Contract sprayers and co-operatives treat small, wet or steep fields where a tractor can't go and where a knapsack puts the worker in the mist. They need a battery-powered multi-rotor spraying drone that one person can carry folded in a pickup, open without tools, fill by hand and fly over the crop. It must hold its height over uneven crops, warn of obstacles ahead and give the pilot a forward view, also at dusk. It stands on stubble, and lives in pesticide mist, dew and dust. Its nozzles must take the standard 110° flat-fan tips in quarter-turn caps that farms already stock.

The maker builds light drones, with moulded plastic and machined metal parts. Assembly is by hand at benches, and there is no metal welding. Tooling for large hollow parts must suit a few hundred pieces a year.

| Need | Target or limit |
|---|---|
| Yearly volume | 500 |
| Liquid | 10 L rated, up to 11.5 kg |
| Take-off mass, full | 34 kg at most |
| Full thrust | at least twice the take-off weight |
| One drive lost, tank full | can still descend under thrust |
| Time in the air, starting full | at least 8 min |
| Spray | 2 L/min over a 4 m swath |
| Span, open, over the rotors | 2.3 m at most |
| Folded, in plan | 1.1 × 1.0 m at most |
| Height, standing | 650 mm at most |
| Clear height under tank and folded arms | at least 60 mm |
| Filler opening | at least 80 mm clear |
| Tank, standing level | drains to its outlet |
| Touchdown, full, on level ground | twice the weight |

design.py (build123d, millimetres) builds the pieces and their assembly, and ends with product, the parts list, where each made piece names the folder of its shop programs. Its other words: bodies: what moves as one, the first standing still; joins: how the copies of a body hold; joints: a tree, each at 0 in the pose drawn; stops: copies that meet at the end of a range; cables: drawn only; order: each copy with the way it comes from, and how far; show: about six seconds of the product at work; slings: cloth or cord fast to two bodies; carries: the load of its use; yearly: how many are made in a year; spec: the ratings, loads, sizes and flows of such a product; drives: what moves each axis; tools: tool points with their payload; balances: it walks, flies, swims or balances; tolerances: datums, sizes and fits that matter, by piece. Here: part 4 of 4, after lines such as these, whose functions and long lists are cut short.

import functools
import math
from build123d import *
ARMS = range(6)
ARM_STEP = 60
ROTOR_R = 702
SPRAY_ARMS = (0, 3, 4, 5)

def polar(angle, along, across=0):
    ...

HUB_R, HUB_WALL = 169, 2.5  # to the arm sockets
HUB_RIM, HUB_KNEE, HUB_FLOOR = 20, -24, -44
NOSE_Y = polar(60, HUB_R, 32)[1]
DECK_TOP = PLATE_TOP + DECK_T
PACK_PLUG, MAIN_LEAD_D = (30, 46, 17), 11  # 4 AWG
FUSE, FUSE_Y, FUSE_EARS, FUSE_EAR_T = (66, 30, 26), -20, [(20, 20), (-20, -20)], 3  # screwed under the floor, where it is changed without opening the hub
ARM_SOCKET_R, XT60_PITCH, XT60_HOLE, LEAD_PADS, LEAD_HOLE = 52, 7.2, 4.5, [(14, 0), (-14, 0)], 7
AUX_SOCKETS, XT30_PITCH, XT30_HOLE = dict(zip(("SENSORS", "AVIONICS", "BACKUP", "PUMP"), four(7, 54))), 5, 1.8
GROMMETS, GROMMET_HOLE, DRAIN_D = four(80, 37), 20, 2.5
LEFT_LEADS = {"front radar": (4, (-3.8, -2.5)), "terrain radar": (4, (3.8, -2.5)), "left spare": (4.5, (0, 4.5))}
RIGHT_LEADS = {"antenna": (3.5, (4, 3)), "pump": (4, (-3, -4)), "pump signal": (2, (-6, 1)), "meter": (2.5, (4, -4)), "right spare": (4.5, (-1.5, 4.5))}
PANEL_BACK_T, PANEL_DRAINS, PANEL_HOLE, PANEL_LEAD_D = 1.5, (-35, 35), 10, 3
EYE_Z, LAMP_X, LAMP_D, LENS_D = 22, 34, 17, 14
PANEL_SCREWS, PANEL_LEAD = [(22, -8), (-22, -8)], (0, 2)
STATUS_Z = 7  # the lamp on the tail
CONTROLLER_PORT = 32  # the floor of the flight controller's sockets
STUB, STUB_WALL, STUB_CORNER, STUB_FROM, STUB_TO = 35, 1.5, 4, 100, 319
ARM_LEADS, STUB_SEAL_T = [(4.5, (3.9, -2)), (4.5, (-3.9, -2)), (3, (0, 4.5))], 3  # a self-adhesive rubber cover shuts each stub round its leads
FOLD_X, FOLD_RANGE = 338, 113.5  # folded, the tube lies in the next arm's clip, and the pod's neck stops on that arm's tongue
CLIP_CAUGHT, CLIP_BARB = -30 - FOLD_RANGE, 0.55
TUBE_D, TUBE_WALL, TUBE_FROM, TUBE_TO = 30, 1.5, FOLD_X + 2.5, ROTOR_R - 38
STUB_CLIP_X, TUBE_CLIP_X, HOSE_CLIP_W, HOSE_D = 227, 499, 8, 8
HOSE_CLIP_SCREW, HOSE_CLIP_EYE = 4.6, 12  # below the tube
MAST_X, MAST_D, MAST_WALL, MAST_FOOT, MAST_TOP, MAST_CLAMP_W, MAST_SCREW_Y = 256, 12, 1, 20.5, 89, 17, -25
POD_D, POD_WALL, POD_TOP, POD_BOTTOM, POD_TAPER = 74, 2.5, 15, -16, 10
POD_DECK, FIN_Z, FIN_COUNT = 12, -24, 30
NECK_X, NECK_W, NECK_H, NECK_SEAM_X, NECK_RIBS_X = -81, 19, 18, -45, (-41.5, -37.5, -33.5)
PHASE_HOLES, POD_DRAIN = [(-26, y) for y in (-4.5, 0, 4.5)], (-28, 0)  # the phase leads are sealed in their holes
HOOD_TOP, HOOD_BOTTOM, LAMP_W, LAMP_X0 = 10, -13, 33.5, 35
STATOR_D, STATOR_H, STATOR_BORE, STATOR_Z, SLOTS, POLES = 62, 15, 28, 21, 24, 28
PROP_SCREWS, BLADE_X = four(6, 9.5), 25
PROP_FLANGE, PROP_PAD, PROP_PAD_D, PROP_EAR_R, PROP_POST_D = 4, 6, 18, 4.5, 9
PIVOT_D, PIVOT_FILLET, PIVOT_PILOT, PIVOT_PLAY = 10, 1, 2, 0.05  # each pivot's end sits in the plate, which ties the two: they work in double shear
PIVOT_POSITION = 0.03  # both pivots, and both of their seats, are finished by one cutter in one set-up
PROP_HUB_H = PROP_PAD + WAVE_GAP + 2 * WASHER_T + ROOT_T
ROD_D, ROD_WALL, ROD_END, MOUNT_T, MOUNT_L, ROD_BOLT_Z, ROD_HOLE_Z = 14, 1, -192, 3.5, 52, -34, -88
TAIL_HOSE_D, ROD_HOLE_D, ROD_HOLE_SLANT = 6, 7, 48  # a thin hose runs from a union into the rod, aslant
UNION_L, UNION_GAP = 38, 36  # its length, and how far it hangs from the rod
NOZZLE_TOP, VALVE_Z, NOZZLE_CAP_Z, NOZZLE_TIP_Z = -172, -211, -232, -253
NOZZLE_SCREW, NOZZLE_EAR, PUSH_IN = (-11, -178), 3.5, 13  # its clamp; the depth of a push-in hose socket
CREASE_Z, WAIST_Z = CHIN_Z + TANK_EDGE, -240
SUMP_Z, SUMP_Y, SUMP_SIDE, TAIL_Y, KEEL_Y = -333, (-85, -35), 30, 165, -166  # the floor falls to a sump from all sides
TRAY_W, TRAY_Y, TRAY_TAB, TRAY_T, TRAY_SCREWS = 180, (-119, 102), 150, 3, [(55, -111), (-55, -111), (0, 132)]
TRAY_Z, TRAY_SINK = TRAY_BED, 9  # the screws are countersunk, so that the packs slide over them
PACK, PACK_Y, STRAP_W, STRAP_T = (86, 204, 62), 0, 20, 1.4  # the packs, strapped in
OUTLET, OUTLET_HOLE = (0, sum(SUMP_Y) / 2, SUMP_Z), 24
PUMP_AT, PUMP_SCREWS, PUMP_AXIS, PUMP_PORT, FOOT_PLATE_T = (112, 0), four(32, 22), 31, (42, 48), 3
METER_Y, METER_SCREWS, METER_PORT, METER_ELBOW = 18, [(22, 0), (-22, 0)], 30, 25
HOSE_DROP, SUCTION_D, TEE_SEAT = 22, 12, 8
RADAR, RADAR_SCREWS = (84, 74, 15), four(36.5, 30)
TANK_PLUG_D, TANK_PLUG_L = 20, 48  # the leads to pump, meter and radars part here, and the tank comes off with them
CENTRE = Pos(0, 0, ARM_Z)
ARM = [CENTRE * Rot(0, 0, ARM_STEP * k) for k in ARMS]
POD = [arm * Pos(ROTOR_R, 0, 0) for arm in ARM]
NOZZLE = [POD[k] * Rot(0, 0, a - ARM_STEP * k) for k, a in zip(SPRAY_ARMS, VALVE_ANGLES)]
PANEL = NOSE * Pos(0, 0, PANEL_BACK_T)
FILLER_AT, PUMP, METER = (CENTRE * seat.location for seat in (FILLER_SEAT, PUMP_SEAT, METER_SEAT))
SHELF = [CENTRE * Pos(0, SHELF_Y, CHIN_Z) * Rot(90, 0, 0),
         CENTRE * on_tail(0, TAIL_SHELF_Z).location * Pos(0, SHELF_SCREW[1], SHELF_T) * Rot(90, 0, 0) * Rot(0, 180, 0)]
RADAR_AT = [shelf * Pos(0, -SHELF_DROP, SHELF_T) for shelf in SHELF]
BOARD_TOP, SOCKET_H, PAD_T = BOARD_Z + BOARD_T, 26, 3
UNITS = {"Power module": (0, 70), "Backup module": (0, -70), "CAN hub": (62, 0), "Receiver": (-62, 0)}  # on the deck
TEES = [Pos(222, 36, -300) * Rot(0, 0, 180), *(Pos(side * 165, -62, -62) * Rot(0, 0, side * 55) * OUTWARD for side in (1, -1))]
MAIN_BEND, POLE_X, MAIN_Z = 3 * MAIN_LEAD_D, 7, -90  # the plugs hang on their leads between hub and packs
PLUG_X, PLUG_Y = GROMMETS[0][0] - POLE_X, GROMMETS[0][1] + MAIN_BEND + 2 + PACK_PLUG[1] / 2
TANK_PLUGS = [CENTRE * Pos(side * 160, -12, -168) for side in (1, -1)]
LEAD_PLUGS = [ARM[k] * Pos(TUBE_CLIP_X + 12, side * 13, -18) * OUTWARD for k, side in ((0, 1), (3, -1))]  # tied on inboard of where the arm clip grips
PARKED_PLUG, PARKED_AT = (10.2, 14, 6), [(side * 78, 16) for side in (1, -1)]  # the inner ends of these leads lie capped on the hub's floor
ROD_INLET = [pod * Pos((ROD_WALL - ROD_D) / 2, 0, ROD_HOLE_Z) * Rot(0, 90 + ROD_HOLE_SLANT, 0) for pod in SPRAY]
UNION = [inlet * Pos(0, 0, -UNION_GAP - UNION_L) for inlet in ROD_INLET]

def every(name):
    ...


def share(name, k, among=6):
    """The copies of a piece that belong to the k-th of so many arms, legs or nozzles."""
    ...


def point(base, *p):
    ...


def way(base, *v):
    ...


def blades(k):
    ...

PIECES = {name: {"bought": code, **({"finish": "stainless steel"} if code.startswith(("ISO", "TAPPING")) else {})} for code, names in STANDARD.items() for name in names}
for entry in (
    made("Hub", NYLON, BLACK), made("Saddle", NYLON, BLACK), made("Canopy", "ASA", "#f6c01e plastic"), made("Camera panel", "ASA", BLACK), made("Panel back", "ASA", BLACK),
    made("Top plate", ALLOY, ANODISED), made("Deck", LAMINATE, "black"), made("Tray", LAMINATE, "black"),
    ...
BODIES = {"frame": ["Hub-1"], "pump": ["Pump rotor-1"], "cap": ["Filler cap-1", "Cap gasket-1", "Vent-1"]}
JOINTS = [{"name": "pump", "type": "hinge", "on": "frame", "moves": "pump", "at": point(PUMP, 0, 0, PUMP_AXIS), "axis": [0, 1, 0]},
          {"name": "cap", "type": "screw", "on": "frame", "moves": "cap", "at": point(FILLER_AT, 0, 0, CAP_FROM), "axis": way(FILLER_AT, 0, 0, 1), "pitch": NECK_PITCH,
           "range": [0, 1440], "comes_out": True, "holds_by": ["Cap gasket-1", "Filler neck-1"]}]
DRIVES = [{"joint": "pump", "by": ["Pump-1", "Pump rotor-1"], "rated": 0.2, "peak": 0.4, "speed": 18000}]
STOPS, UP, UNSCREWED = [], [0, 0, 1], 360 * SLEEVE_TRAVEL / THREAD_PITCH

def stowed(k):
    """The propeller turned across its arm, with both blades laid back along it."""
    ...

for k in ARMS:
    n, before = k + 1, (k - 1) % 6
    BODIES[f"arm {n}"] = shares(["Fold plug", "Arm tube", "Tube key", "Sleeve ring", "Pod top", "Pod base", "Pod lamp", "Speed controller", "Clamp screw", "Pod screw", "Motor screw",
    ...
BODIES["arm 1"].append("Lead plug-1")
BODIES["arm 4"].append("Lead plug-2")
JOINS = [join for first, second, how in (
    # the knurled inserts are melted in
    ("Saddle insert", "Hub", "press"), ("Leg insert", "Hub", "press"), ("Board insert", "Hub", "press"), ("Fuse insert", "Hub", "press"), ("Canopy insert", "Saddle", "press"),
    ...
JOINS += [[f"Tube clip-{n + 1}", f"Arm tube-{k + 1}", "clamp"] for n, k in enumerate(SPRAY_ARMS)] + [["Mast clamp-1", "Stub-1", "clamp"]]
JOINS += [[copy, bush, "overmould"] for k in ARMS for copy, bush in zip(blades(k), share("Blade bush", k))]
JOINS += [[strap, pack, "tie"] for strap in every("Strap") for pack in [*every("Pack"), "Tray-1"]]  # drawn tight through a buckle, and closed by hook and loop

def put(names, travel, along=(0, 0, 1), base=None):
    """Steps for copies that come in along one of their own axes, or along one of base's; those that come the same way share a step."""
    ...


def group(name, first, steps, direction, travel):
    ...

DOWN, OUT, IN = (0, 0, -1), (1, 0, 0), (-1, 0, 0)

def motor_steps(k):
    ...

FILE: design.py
def arm_steps(k):
    own = lambda name: share(name, k)
    steps = put(own("Stub seal"), 10, DOWN) + put(own("Collar"), 160) + put(own("Stub clip"), 105) + put(own("Stub clip screw"), 12)
    if k == 0:
        steps += put(["Mast clamp-1"], 80, OUT) + put(["Mast bolt-1", "Mast nut-1"], 20)
    steps += put(own("Fold socket"), 60, OUT) + put(own("Socket screw"), 10)
    steps += put(own("Arm clip"), 20, (0, 1, 0)) + put(own("Clip washer"), 20, (0, 1, 0)) + put(own("Clip pin"), 55) + put(own("Clip nut"), 10)
    steps += put(own("Fold plug"), 55, (0, -1, 0)) + put(own("Pin washer"), 20, (0, -1, 0)) + put(own("Fold pin"), 60) + put(own("Nut washer"), 15) + put(own("Pin nut"), 15)
    steps += put(own("Arm tube"), 55) + put(own("Tube key"), 10, DOWN) + put(own("Sleeve ring"), 280) + put(own("Lock sleeve"), 330)
    if k in SPRAY_ARMS:
        steps += put(share("Tube clip", SPRAY_ARMS.index(k), 4), 175) + put(share("Tube clip screw", SPRAY_ARMS.index(k), 4), 12)
    steps += group(f"pod base {k + 1}", own("Pod base"), put(own("Speed controller"), 20) + put(own("Pod lamp"), 15), list(DOWN), 25)
    steps += group(f"pod top {k + 1}", own("Pod top"), motor_steps(k) + put(own("Motor screw"), 25), UP, 25)
    steps += put(own("Clamp screw"), 25) + put(own("Pod screw"), 30)
    return group(f"whole arm {k + 1}", own("Stub"), steps, UP, 60)


def gear_steps(side):
    own = lambda name: share(name, side, 2)
    steps = [step for tee, end in zip(own("Skid tee"), (1, -1)) for step in put([tee], 240, (0, end, 0))]
    steps += put(own("Foot"), 65, DOWN) + put(own("Leg"), 40) + put(own("Tee bolt"), 40) + put(own("Tee nut"), 10)
    steps += put(own("Tank bracket"), 220) + put(own("Leg socket"), 50)
    steps += put(own("Bracket bolt") + own("Leg bolt"), 40) + put(own("Bracket nut") + own("Leg nut"), 10)
    return group(f"gear {side + 1}", own("Skid"), steps, list(DOWN), 20) + put(own("Leg screw"), 12)


def tank_steps():
    steps = put(every("Tank nut"), 16) + put(["Filler neck-1"], 10) + put(["Outlet-1"], 35, DOWN) + put(["Tray-1"], 45) + put(every("Tray screw"), 14)
    steps += put(["Pump-1", "Pump rotor-1"], 10) + put(["Flow meter-1"], 10) + put(every("Pump screw"), 18)
    for n, out in enumerate((-1, 1)):
        steps += group(f"shelf {n + 1}", share("Radar shelf", n, 2), put(share("Radar nut", n, 2), 5), way(SHELF[n], 0, out, 0), 10)
    steps += put(every("Shelf screw"), 14)
    steps += put(every("Radar") + every("Radome"), 10) + put(every("Radar screw"), 20)
    steps += put(["Tether ring-1"], 25) + put(["Ring bolt-1", "Ring nut-1"], 15)
    steps += group("cap", ["Filler cap-1"], put(["Cap gasket-1"], 16, DOWN), way(FILLER_AT, 0, 0, 1), 25) + put(["Tether-1"], 25) + put(["Vent-1"], 10)
    steps += put(["Tether pin-1", "Tether nut-1"], 30)
    return group("tank", ["Tank-1"], steps, [0, -1, 0], 400) + put(every("Tank screw"), 18)


ORDER = [{"put": ["Hub-1"]}, *put(every("Saddle insert") + every("Leg insert") + every("Board insert") + every("Fuse insert"), 15), *put(every("Grommet") + ["Left grommet-1", "Right grommet-1"], 10, DOWN),
         *group("camera", ["Camera panel-1"], put(every("Camera") + every("Head lamp"), 40, DOWN) + put(["Panel back-1"], 5, DOWN), [0, -1, 0], 10),
         *put(every("Panel screw"), 16), *put(["Panel grommet-1"], 10, DOWN), *put(["Status lamp-1"], 10),
         *group("board", ["Power board-1"], put(every("Arm socket") + every("Small socket"), 10), UP, 60), *put(every("Board screw"), 10), *put(every("Parked plug"), 70),
         *put(["Main fuse-1"], 10), *put(every("Fuse screw"), 12),
         *gear_steps(0), *gear_steps(1), *tank_steps(), *(step for k in ARMS for step in arm_steps(k)),
         *put(every("Saddle"), 25), *put(every("Saddle spacer"), 25), *put(every("Canopy insert"), 10),
         *group("top plate", ["Top plate-1"], put(every("Deck nut"), 5), UP, 20), *put(every("Saddle screw"), 40),
         *put(["Deck-1"], 10), *put(every("Deck screw"), 10), *put(["Damping pad-1", *(f"{name}-1" for name in UNITS)], 10), *put(["Flight controller-1"], 10),
         *put(["Mast-1"], 20), *put(["Mast plate-1"], 15), *put(["Antenna-1"], 10),
         *put(every("Rod mount"), 10, DOWN), *put(every("Mount screw"), 10), *put(every("Drop rod"), 55, DOWN), *put(every("Rod bolt"), 35), *put(every("Rod nut"), 10),
         *put(every("Nozzle"), 25, DOWN), *put(every("Nozzle bolt"), 15), *put(every("Nozzle nut"), 10), *put(every("Nozzle cap"), 12, DOWN),
         *put(["Hose tee-1", "Hose tee-2"], 120, OUT, CENTRE), *put(["Hose tee-3"], 120, IN, CENTRE), *put(every("Hose union") + every("Lead plug"), 10, DOWN, CENTRE),
         *put(["Tank plug-1"], 60, OUT), *put(["Tank plug-2"], 60, IN),
         *put(["Canopy seal-1"], 10), *put(["Canopy-1"], 65), *put(every("Canopy screw"), 25),
         *put(every("Prop hub"), 10), *put(every("Prop screw"), 12), *put(every("Drag washer"), 16), *put(every("Blade washer")[::2], 16),
         *(step for k in ARMS for copy, bush in zip(blades(k), share("Blade bush", k)) for step in group(f"bushed {copy}", [bush], put([copy], 12), UP, 14)),
         *put(every("Blade washer")[1::2], 6), *put(every("Prop plate"), 6), *put(every("Blade bolt"), 20),
         *({"put": [strap], "in_place": "threaded"} for strap in every("Strap")), *(step for pack in every("Pack") for step in put([pack], 280, (0, 1, 0))),
         *put(every("Pack plug"), 200, (0, 1, 0))]


# ---------------------------------------------------------------- cables and hoses
def cable(d, finish, *runs):
    """Each run is (body, base, points) in that base's coordinates; a point may carry its direction as three more numbers."""
    stops = [(body, Vector(point(base, *p[:3])), way(base, *p[3:]) if p[3:] else None) for body, base, points in runs for p in points]
    through = []
    for n, (body, spot, direction) in enumerate(stops):
        back, ahead = spot - stops[max(n - 1, 0)][1], stops[min(n + 1, len(stops) - 1)][1] - spot
        mean = sum((v.normalized() for v in (back, ahead) if v.length), Vector()).normalized()
        through.append([body, list(spot), direction or [round(v, 3) for v in mean]])
    return {"d": d, "finish": finish, "through": through}


def fixed(d, finish, *points):
    return cable(d, finish, ("frame", CENTRE, points))


RED, DARK, CLEAR_HOSE = "#c8281e plastic", "black rubber", "#e6e9e8 plastic"
PLUG_TOP, ESC_Z, UNIT_Z = BOARD_TOP + SOCKET_H, POD_BOTTOM + POD_WALL + 4, DECK_TOP + 8
STUB_EYE, TUBE_EYE = -STUB / 2 - HOSE_CLIP_EYE, -TUBE_D / 2 - HOSE_CLIP_EYE
PACK_END, PACK_MID = PACK_Y + PACK[1] / 2 + 8, TRAY_Z + TRAY_T + PACK[2] / 2


def waves(y, start, count):
    """The leads lie in waves inside stub and tube: 55 mm of slack, of which the fold takes 45."""
    return [(start + 33 * n, y, 8 * (-1) ** n, 1, 0, 0) for n in range(count)]


def through_grommet(spot, lead, sign):
    """A lead's two points at a grommet in the hub's floor, on its way up (1) or down (-1)."""
    return [(spot[0] + lead[1][0], spot[1] + lead[1][1], z, 0, 0, sign) for z in (HUB_FLOOR - 1.5, HUB_FLOOR + HUB_WALL + 1.5)[::sign]]


def from_socket(name):
    return (*AUX_SOCKETS[name], PLUG_TOP - 8, 0, 0, 1)


def to_tank(d, finish, plug, pin, before, *after):
    """A lead from the hub to the tank, in two lengths that meet in a plug."""
    end = lambda z: ("frame", TANK_PLUGS[plug], [(*pin, z, 0, 0, -1)])
    return [cable(d, finish, ("frame", CENTRE, before), end(TANK_PLUG_L)), cable(d, finish, end(0), *after)]


CABLES = []
for k in ARMS:
    arm = f"arm {k + 1}"
    inside = lambda y, z: [*((x, y, z, 1, 0, 0) for x in (STUB_FROM - STUB_SEAL_T, STUB_FROM + 6)), *waves(y, STUB_FROM + 40, 5), (STUB_TO - 15, y, z, 1, 0, 0)]
    to_pod = lambda y, z: [(FOLD_X + 25, y, z, 1, 0, 0), *waves(y, FOLD_X + 55, 8), (TUBE_TO - 12, y, z, 1, 0, 0), (ROTOR_R - 24, y, ESC_Z + 2 + z, 1, 0, -0.4)]
    *power, (signal_d, signal) = ARM_LEADS
    for (d, (y, z)), finish in zip(power, (RED, DARK)):
        CABLES.append(cable(d, finish, ("frame", ARM[k], [(ARM_SOCKET_R, y, PLUG_TOP, 0, 0, 1), (ARM_SOCKET_R + 14, y, PLUG_TOP + 14, 1, 0, 0), *inside(y, z)]), (arm, ARM[k], to_pod(y, z))))
    way_down = (math.copysign(34, polar(ARM_STEP * k, 1)[0]), polar(ARM_STEP * k, 16)[1])
    from_controller = [(math.copysign(24, way_down[0]), way_down[1], UNIT_Z + 6), (*way_down, DECK_TOP, 0, 0, -1), (*polar(ARM_STEP * k, 52, 10), 9)]
    CABLES.append(cable(signal_d, "white plastic", ("frame", CENTRE, from_controller), ("frame", ARM[k], [(80, 9, 6), *inside(*signal)]), (arm, ARM[k], to_pod(*signal))))
    # a braided sleeve keeps the three from chafing in the fold
    CABLES.append(cable(12, DARK, ("frame", ARM[k], [(STUB_TO - 15, 0, 0.5, 1, 0, 0)]), (arm, ARM[k], [(FOLD_X + 25, 0, 0.5, 1, 0, 0)])))
    for x, y in PHASE_HOLES:
        CABLES.append(cable(2.5, DARK, (arm, POD[k], [(x + 8, y, ESC_Z + 3, -0.5, 0, 1), (x, y, POD_DECK, 0, 0, 1), (x, y, STATOR_Z - 2.8, 0, 0, 1)])))
    CABLES.append(cable(1.5, RED, (arm, POD[k], [(21, 0, ESC_Z), (LAMP_X0, 0, ESC_Z + 3)])))
for side, grommet, pad_at in zip((1, -1), GROMMETS, LEAD_PADS):
    (to_board, to_link), (front, rear) = (RED, DARK)[::side], (PLUG_Y + s * PACK_PLUG[1] / 2 for s in (-1, 1))
    for pole, finish in ((POLE_X, to_board), (-POLE_X, to_link)):
        x, loop = side * (PLUG_X + pole), (MAIN_Z - PACK_MID) / 2
        CABLES.append(fixed(MAIN_LEAD_D, finish, (side * (PACK[0] / 2 + pole + 5), PACK_END, PACK_MID, 0, 1, 0), (x - side * 8, PACK_END + loop + 4, PACK_MID + loop, side * 0.2, 0, 1), (x, rear, MAIN_Z, 0, -1, 0)))
    span = Vector(pad_at) - Vector(grommet)
    arch = (grommet[0] + span.X / 2, grommet[1] + span.Y / 2, BOARD_TOP + MAIN_BEND + 2, span.X, span.Y, 0)
    CABLES.append(fixed(MAIN_LEAD_D, to_board, (grommet[0], front, MAIN_Z, 0, -1, 0), *through_grommet(grommet, (MAIN_LEAD_D, (0, 0)), 1), arch, (*pad_at, BOARD_TOP, 0, 0, -1)))
    # the link through the main fuse puts the packs in series
    CABLES.append(fixed(MAIN_LEAD_D, to_link, (side * (PLUG_X - POLE_X), front, MAIN_Z, 0, -1, 0), (side * (PLUG_X - POLE_X), FUSE_Y + MAIN_BEND, HUB_FLOOR - FUSE[2] / 2 - 4, 0, -1, 0.25),
                        (side * FUSE[0] / 2, FUSE_Y, HUB_FLOOR - FUSE[2] / 2, -side, 0, 0)))
left = lambda name: through_grommet(GROMMETS[2], LEFT_LEADS[name], -1)
right = lambda name: through_grommet(GROMMETS[3], RIGHT_LEADS[name], -1)
ROUND_THE_TANK = [(-176, -85, -264), (-146, -168, -262), (-88, -236, -262)]
CABLES += [
    # each power module and the CAN hub has a fused feed of its own
    *(fixed(3, RED, from_socket(name), (AUX_SOCKETS[name][0], s * 47, DECK_TOP + 1, 0, 0, 1), (AUX_SOCKETS[name][0], s * 52.8, UNIT_Z + 4, 0, s, 0.5)) for name, s in (("AVIONICS", 1), ("BACKUP", -1))),
    fixed(3, RED, from_socket("SENSORS"), (20, 38, 12), (34, 24, DECK_TOP, 0.3, -0.2, 1), (47, 18, UNIT_Z + 2, 1, 0, 0)),
    fixed(2.5, DARK, (15, 52.8, UNIT_Z), (15, CONTROLLER_PORT, UNIT_Z + 4)),
    fixed(2.5, DARK, (15, -52.8, UNIT_Z), (15, -CONTROLLER_PORT, UNIT_Z + 4)),
    fixed(2.5, DARK, (47, 22, UNIT_Z + 2), (24, 26, UNIT_Z + 6)),
    fixed(2.5, DARK, (-47, 22, UNIT_Z + 2), (-24, 26, UNIT_Z + 6)),
    fixed(2, RED, (62, 25, UNIT_Z + 2, 0, 1, 0), (44, 42, UNIT_Z - 4), (0, 42, UNIT_Z - 5), (-44, 42, UNIT_Z - 4), (-62, 25, UNIT_Z + 2, 0, -1, 0)),
    # camera and lamps, status lamp, antenna
    cable(PANEL_LEAD_D, DARK, ("frame", CENTRE, [(-62, -25, UNIT_Z, 0, -1, 0), (-40, -44, UNIT_Z + 2), (-14, -47, DECK_TOP, 0.3, 0, -1), (-4, -75, 6), (0, -140, PANEL_LEAD[1], 0, -1, 0)]),
          ("frame", PANEL, [(*PANEL_LEAD, 2, 0, 0, 1), (0, EYE_Z - 11.5, 13.5, 0, 1, 0)])),
    *(cable(1.5, DARK, ("frame", PANEL, [(s * 9.5, EYE_Z, 13.5), (s * (LAMP_X - 9.5), EYE_Z, 13.5)])) for s in (1, -1)),
    fixed(2, DARK, (-15, CONTROLLER_PORT, UNIT_Z + 4, 0, 1, 0), (-13, 47, DECK_TOP, 0, 0, -1), (-8, 70, STATUS_Z), (0, 140, STATUS_Z, 0, 1, 0), (0, NOSE_Y - 0.2, STATUS_Z, 0, 1, 0)),
    fixed(RIGHT_LEADS["antenna"][0], DARK, (MAST_X + 6, -27, MAST_TOP + 4, 0, -0.3, -1), (MAST_X + 8, -14, 55), (MAST_X + 16, -29, 10), (MAST_X + 10, -30, -18), (MAST_X - 18, -22, -34), (180, -22, -52), (115, -34, -66),
          *through_grommet(GROMMETS[3], RIGHT_LEADS["antenna"], 1), (62, -26, 2), (34, -22, DECK_TOP - 2, -0.3, 0, 1), (24, -24, UNIT_Z + 6, -1, 0, 0.3)),
    # pump, flow meter and radars
    *to_tank(RIGHT_LEADS["pump"][0], DARK, 0, (-3, -2), [from_socket("PUMP"), (24, -62, 6), (62, -56, -10), *right("pump"), (115, -32, -88)],
             ("frame", CENTRE, [(170, -22, -208), (180, -50, -270), (160, -78, -305)]), ("frame", PUMP, [(8, -46, PUMP_AXIS, 0, 1, 0)])),
    *to_tank(RIGHT_LEADS["pump signal"][0], "white plastic", 0, (-2, 3), [(5, -CONTROLLER_PORT, UNIT_Z + 4, 0, -1, 0), (5, -47, DECK_TOP, 0, 0, -1), (36, -54, 4), *right("pump signal"), (113, -26, -90)],
             ("frame", CENTRE, [(170, -16, -208), (183, -47, -270), (163, -76, -308)]), ("frame", PUMP, [(-6, -46, PUMP_AXIS, 0, 1, 0)])),
    *to_tank(RIGHT_LEADS["meter"][0], DARK, 0, (3, -2), [(62, -25, UNIT_Z, 0, -1, 0), (40, -44, UNIT_Z + 2), (12, -47, DECK_TOP, -0.2, 0, -1), (40, -68, -8), (74, -52, -16), *right("meter"), (122, -36, -84)],
             ("frame", CENTRE, [(176, -26, -208), (184, -60, -275), (110, -80, -312), (50, -35, -330)]), ("frame", METER, [(13, 12.5, 12)])),
    *(lead for name, s, rest, radar, side in (("front radar", -1, [(-171, -58, -254), *ROUND_THE_TANK], RADAR_AT[0], -1), ("terrain radar", 1, [(-170, 30, -280), (-105, 90, -308)], RADAR_AT[1], 1))
      for lead in to_tank(LEFT_LEADS[name][0], DARK, 1, (0, s * 3),
                          [(68, s * 7, UNIT_Z + 6, 0, 0, 1), (51, s * 7, UNIT_Z + 23, -1, 0, 0), (34, s * 7, UNIT_Z + 6, 0, 0, -1), (34, s * 7, DECK_TOP + 4, 0, 0, -1),
                           (14, s * 7 - 4, 10, -1, -0.2, 0), (-50, s * 4 - 26, 4), *left(name), (-118, s * 4 - 28, -88)],
                          ("frame", CENTRE, [(-172, s * 8 - 12, -215), *rest]), ("frame", radar, [(side * RADAR[0] / 2, -12, 7, -side, 0, 0)]))),
]
# liquid: outlet, meter, pump, then three tees and four unions to the nozzles; 2 L/min at 2.2 bar


def from_tee(n, port):
    """Out of a tee's run (1 or -1) or its branch (0)."""
    out = Vector(0, 0, port) if port else Vector(1, 0, 0)
    return ("frame", CENTRE * TEES[n], [(*(out * reach), *out) for reach in (TEE_SEAT, 24)])


def into_tee(n):
    return ("frame", CENTRE * TEES[n], [(reach, 0, 0, -1, 0, 0) for reach in (24, TEE_SEAT)])


CABLES += [
    fixed(11, DARK, *ROUND_THE_TANK),  # spiral wrap on the front radar's lead
    cable(SUCTION_D, CLEAR_HOSE, ("frame", CENTRE, [(0, OUTLET[1] + 24 - deep, SUMP_Z - HOSE_DROP, 0, 1, 0) for deep in (PUSH_IN, 0)]),
          ("frame", METER, [(0, METER_PORT - deep, HOSE_DROP, 0, -1, 0) for deep in (0, PUSH_IN)])),
    cable(SUCTION_D, CLEAR_HOSE, ("frame", METER, [(METER_PORT - deep, -METER_ELBOW, HOSE_DROP, 1, 0, 0) for deep in (PUSH_IN, 0)]),
          ("frame", PUMP, [(PUMP_PORT[0] - deep, PUMP_PORT[1], PUMP_AXIS, -1, 0, 0) for deep in (0, PUSH_IN)])),
    cable(HOSE_D, CLEAR_HOSE, ("frame", PUMP, [(deep - PUMP_PORT[0], PUMP_PORT[1], PUMP_AXIS, -1, 0, 0) for deep in (PUSH_IN, 0)]), into_tee(0)),
    cable(HOSE_D, CLEAR_HOSE, from_tee(0, 1), ("frame", CENTRE, [(205, -20, -200)]), into_tee(1)),
    cable(HOSE_D, CLEAR_HOSE, from_tee(0, -1), ("frame", CENTRE, [(120, 28, -374), (0, 14, -368), (-110, 6, -335), (-180, 0, -290), (-190, -25, -190)]), into_tee(2)),
]

for k, tee, port, slack in ((0, 1, 1, []), (5, 1, -1, [(112, -135, -56)]), (3, 2, -1, []), (4, 2, 1, [(-112, -135, -56)])):
    arm, n = f"arm {k + 1}", SPRAY_ARMS.index(k)
    loop = ([(258, -4, -62), (272, -8, -140)], [(345, -8, -150), (430, -4, -95)]) if k == 4 else ([(300, -6, -38)], [(390, -6, -40)])
    along = lambda *depths: [(0, 0, z, 0, 0, 1) for z in depths]
    CABLES.append(cable(HOSE_D, CLEAR_HOSE, from_tee(tee, port), ("frame", CENTRE, slack), ("frame", ARM[k], [(STUB_CLIP_X, 0, STUB_EYE, 1, 0, 0), *loop[0]]),
                        (arm, ARM[k], [*loop[1], (TUBE_CLIP_X, 0, TUBE_EYE, 1, 0, 0), (ROTOR_R + NECK_X - 6, 0, -25, 1, 0, 0)]), (arm, UNION[n], along(0, PUSH_IN))))
    CABLES.append(cable(TAIL_HOSE_D, CLEAR_HOSE, (arm, UNION[n], along(UNION_L - PUSH_IN, UNION_L)), (arm, ROD_INLET[n], along(0)),
                        (arm, POD[k], [(0, 0, z, 0, 0, -1) for z in (ROD_HOLE_Z - 18, ROD_END, ROD_END - PUSH_IN)])))
# A spare lead to each side arm, for centrifugal nozzles. It is dead: its inner plug is connected only when those are fitted, with their own fused driver.
parked = [[(x, y - PARKED_PLUG[1] / 2, HUB_FLOOR + HUB_WALL + PARKED_PLUG[2] / 2, 0, -1, 0), (x, -18, HUB_FLOOR + 18.5, 0, -1, 0)] for x, y in PARKED_AT]
CABLES += [
    cable(RIGHT_LEADS["right spare"][0], DARK, ("frame", CENTRE, [*parked[0], *right("right spare"), (120, -24, -72), (175, -14, -56), (230, -12, -44), (290, -12, -32)]),
          ("arm 1", ARM[0], [(385, -14, -38), (450, -8, -34), (TUBE_CLIP_X - 4, 12, -21)]), ("arm 1", LEAD_PLUGS[0], [(0, 0, 0, 0, 0, 1)])),
    cable(LEFT_LEADS["left spare"][0], DARK, ("frame", CENTRE, [*parked[1], *left("left spare"), (-130, -20, -82), (-195, -10, -80), (-STUB_CLIP_X, -10, -34), (-300, -12, -36)]),
          ("arm 4", ARM[3], [(385, 10, -58), (460, 2, -36), (TUBE_CLIP_X - 4, -12, -21)]), ("arm 4", LEAD_PLUGS[1], [(0, 0, 0, 0, 0, 1)])),
]

SPIN = {f"rotor {k + 1}": 1080 * (-1 if k % 2 else 1) for k in ARMS}
STOW = {name: value + (SPIN.get(name, 0)) for k in ARMS for name, value in stowed(k).items()}
all_of = lambda joint, value: {f"{joint} {k + 1}": value for k in ARMS}
SHOW = [{"move": {**SPIN, "pump": 1440}, "seconds": 3, "steady": True, "light": True},
        {"move": {**STOW, **all_of("sleeve", UNSCREWED), **all_of("clip", CLIP_CAUGHT)}, "seconds": 1},
        {"move": all_of("fold", -109), "seconds": 1.2},
        {"move": all_of("fold", 0), "seconds": 1},
        {"move": {**{name: 0 for name in STOW if "blade" in name}, **all_of("sleeve", 0), **all_of("clip", 0)}, "seconds": 0.8}]

product = {
    "name": "CS-Krishi 10 L crop-spraying hexacopter",
    "yearly": 500,
    "pieces": PIECES,
    "bodies": BODIES,
    "joins": JOINS,
    "joints": JOINTS,
    "stops": STOPS,
    "slings": [["Tether-1", "frame", "cap"]],  # a rubber strap: it stretches as the cap rises, and the cap then swings aside on it
    "drives": DRIVES,
    "tools": [{"on": "Tank-1", "at": point(CENTRE, 0, -40, WAIST_Z), "payload_kg": 11.5}],
    "balances": True,
    # Rails
    #   44.4 V (50.4 full), 100 A in hover at 31 kg and 350 A with all six drives at their peak: two 6S packs in series through the 350 A fuse, by 350 A plugs and 4 AWG
    #   silicone leads to the power board, which is laid out for that current. Every branch has its own fuse there, so that one fault costs one load.
    #   There is no stop button: the pilot disarms by radio, and pulling a plug cuts every drive.
    #     Rotors 1 to 6, 57 A at the peak: a 60 A fuse, an XT60 and two 12 AWG wires to an 80 A controller in each pod; three phase leads; a signal lead from the flight controller.
    #     Pod lamps: from the controller beside them. Pump, 1.4 A: its own driver, on a fused XT30, with a signal lead from the flight controller.
    #   5 V, 3 A, twice: power module and backup module, each on a fused XT30, to the flight controller's two inputs; it feeds radio receiver, antenna and status lamp.
    #   12 V, 4 A: CAN hub, on a fused XT30, to both radars and the video link, which passes it on to camera and head lamps, 1.1 A in all; 5 V to the flow meter.
    # Ties behind each grommet take the pull, and others hold leads and hoses to arms and legs; they aren't drawn, and a lead of several cores is drawn as one
    "cables": CABLES,
    "order": ORDER,
    "show": SHOW,
    "tolerances": {  # the plate goes over both pivots at once
        "Prop hub": {"general": "ISO 2768-mK", "datums": [[0, 0, PROP_HUB_H], [BLADE_X + PIVOT_D / 2, 0, PROP_HUB_H]],
                     "features": [{"at": [x, 0, PROP_HUB_H], "d": PIVOT_D, "size": "h7", "position": PIVOT_POSITION} for x in (BLADE_X, -BLADE_X)]},
        "Prop plate": {"general": "ISO 2768-mK", "datums": [[0, PROP_PAD_D / 4, 0], [BLADE_X + (PIVOT_D + PIVOT_PLAY) / 2, 0, PIVOT_PILOT / 2]],
                       "features": [{"at": [x, 0, PIVOT_PILOT / 2], "size": "H8", "position": PIVOT_POSITION} for x in (BLADE_X, -BLADE_X)]},
    },
    "carries": [{"on": ["Tank-1"], "newtons": 113}],
    "spec": {
        "grams": 18500,
        "volts": 50.4,
        "loads": [{"on": "Pod top-1", "newtons": 120, "way": UP, "at": point(POD[0], 0, 0, POD_TOP)}],  # one rotor's full thrust, at 7000 rpm
        "flows": [{"of": "water", "bar": 0.02, "in": point(FILLER_AT, 0, 0, 5), "out": point(CENTRE, 0, OUTLET[1] + 22, SUMP_Z - HOSE_DROP), "bore": 3},
                  {"of": "water", "bar": 3, "in": point(NOZZLE[0], 0, 0, ROD_END - PUSH_IN - 2), "out": point(NOZZLE[0], 0, 0, NOZZLE_TIP_Z + 1), "bore": 1}],
    },
}
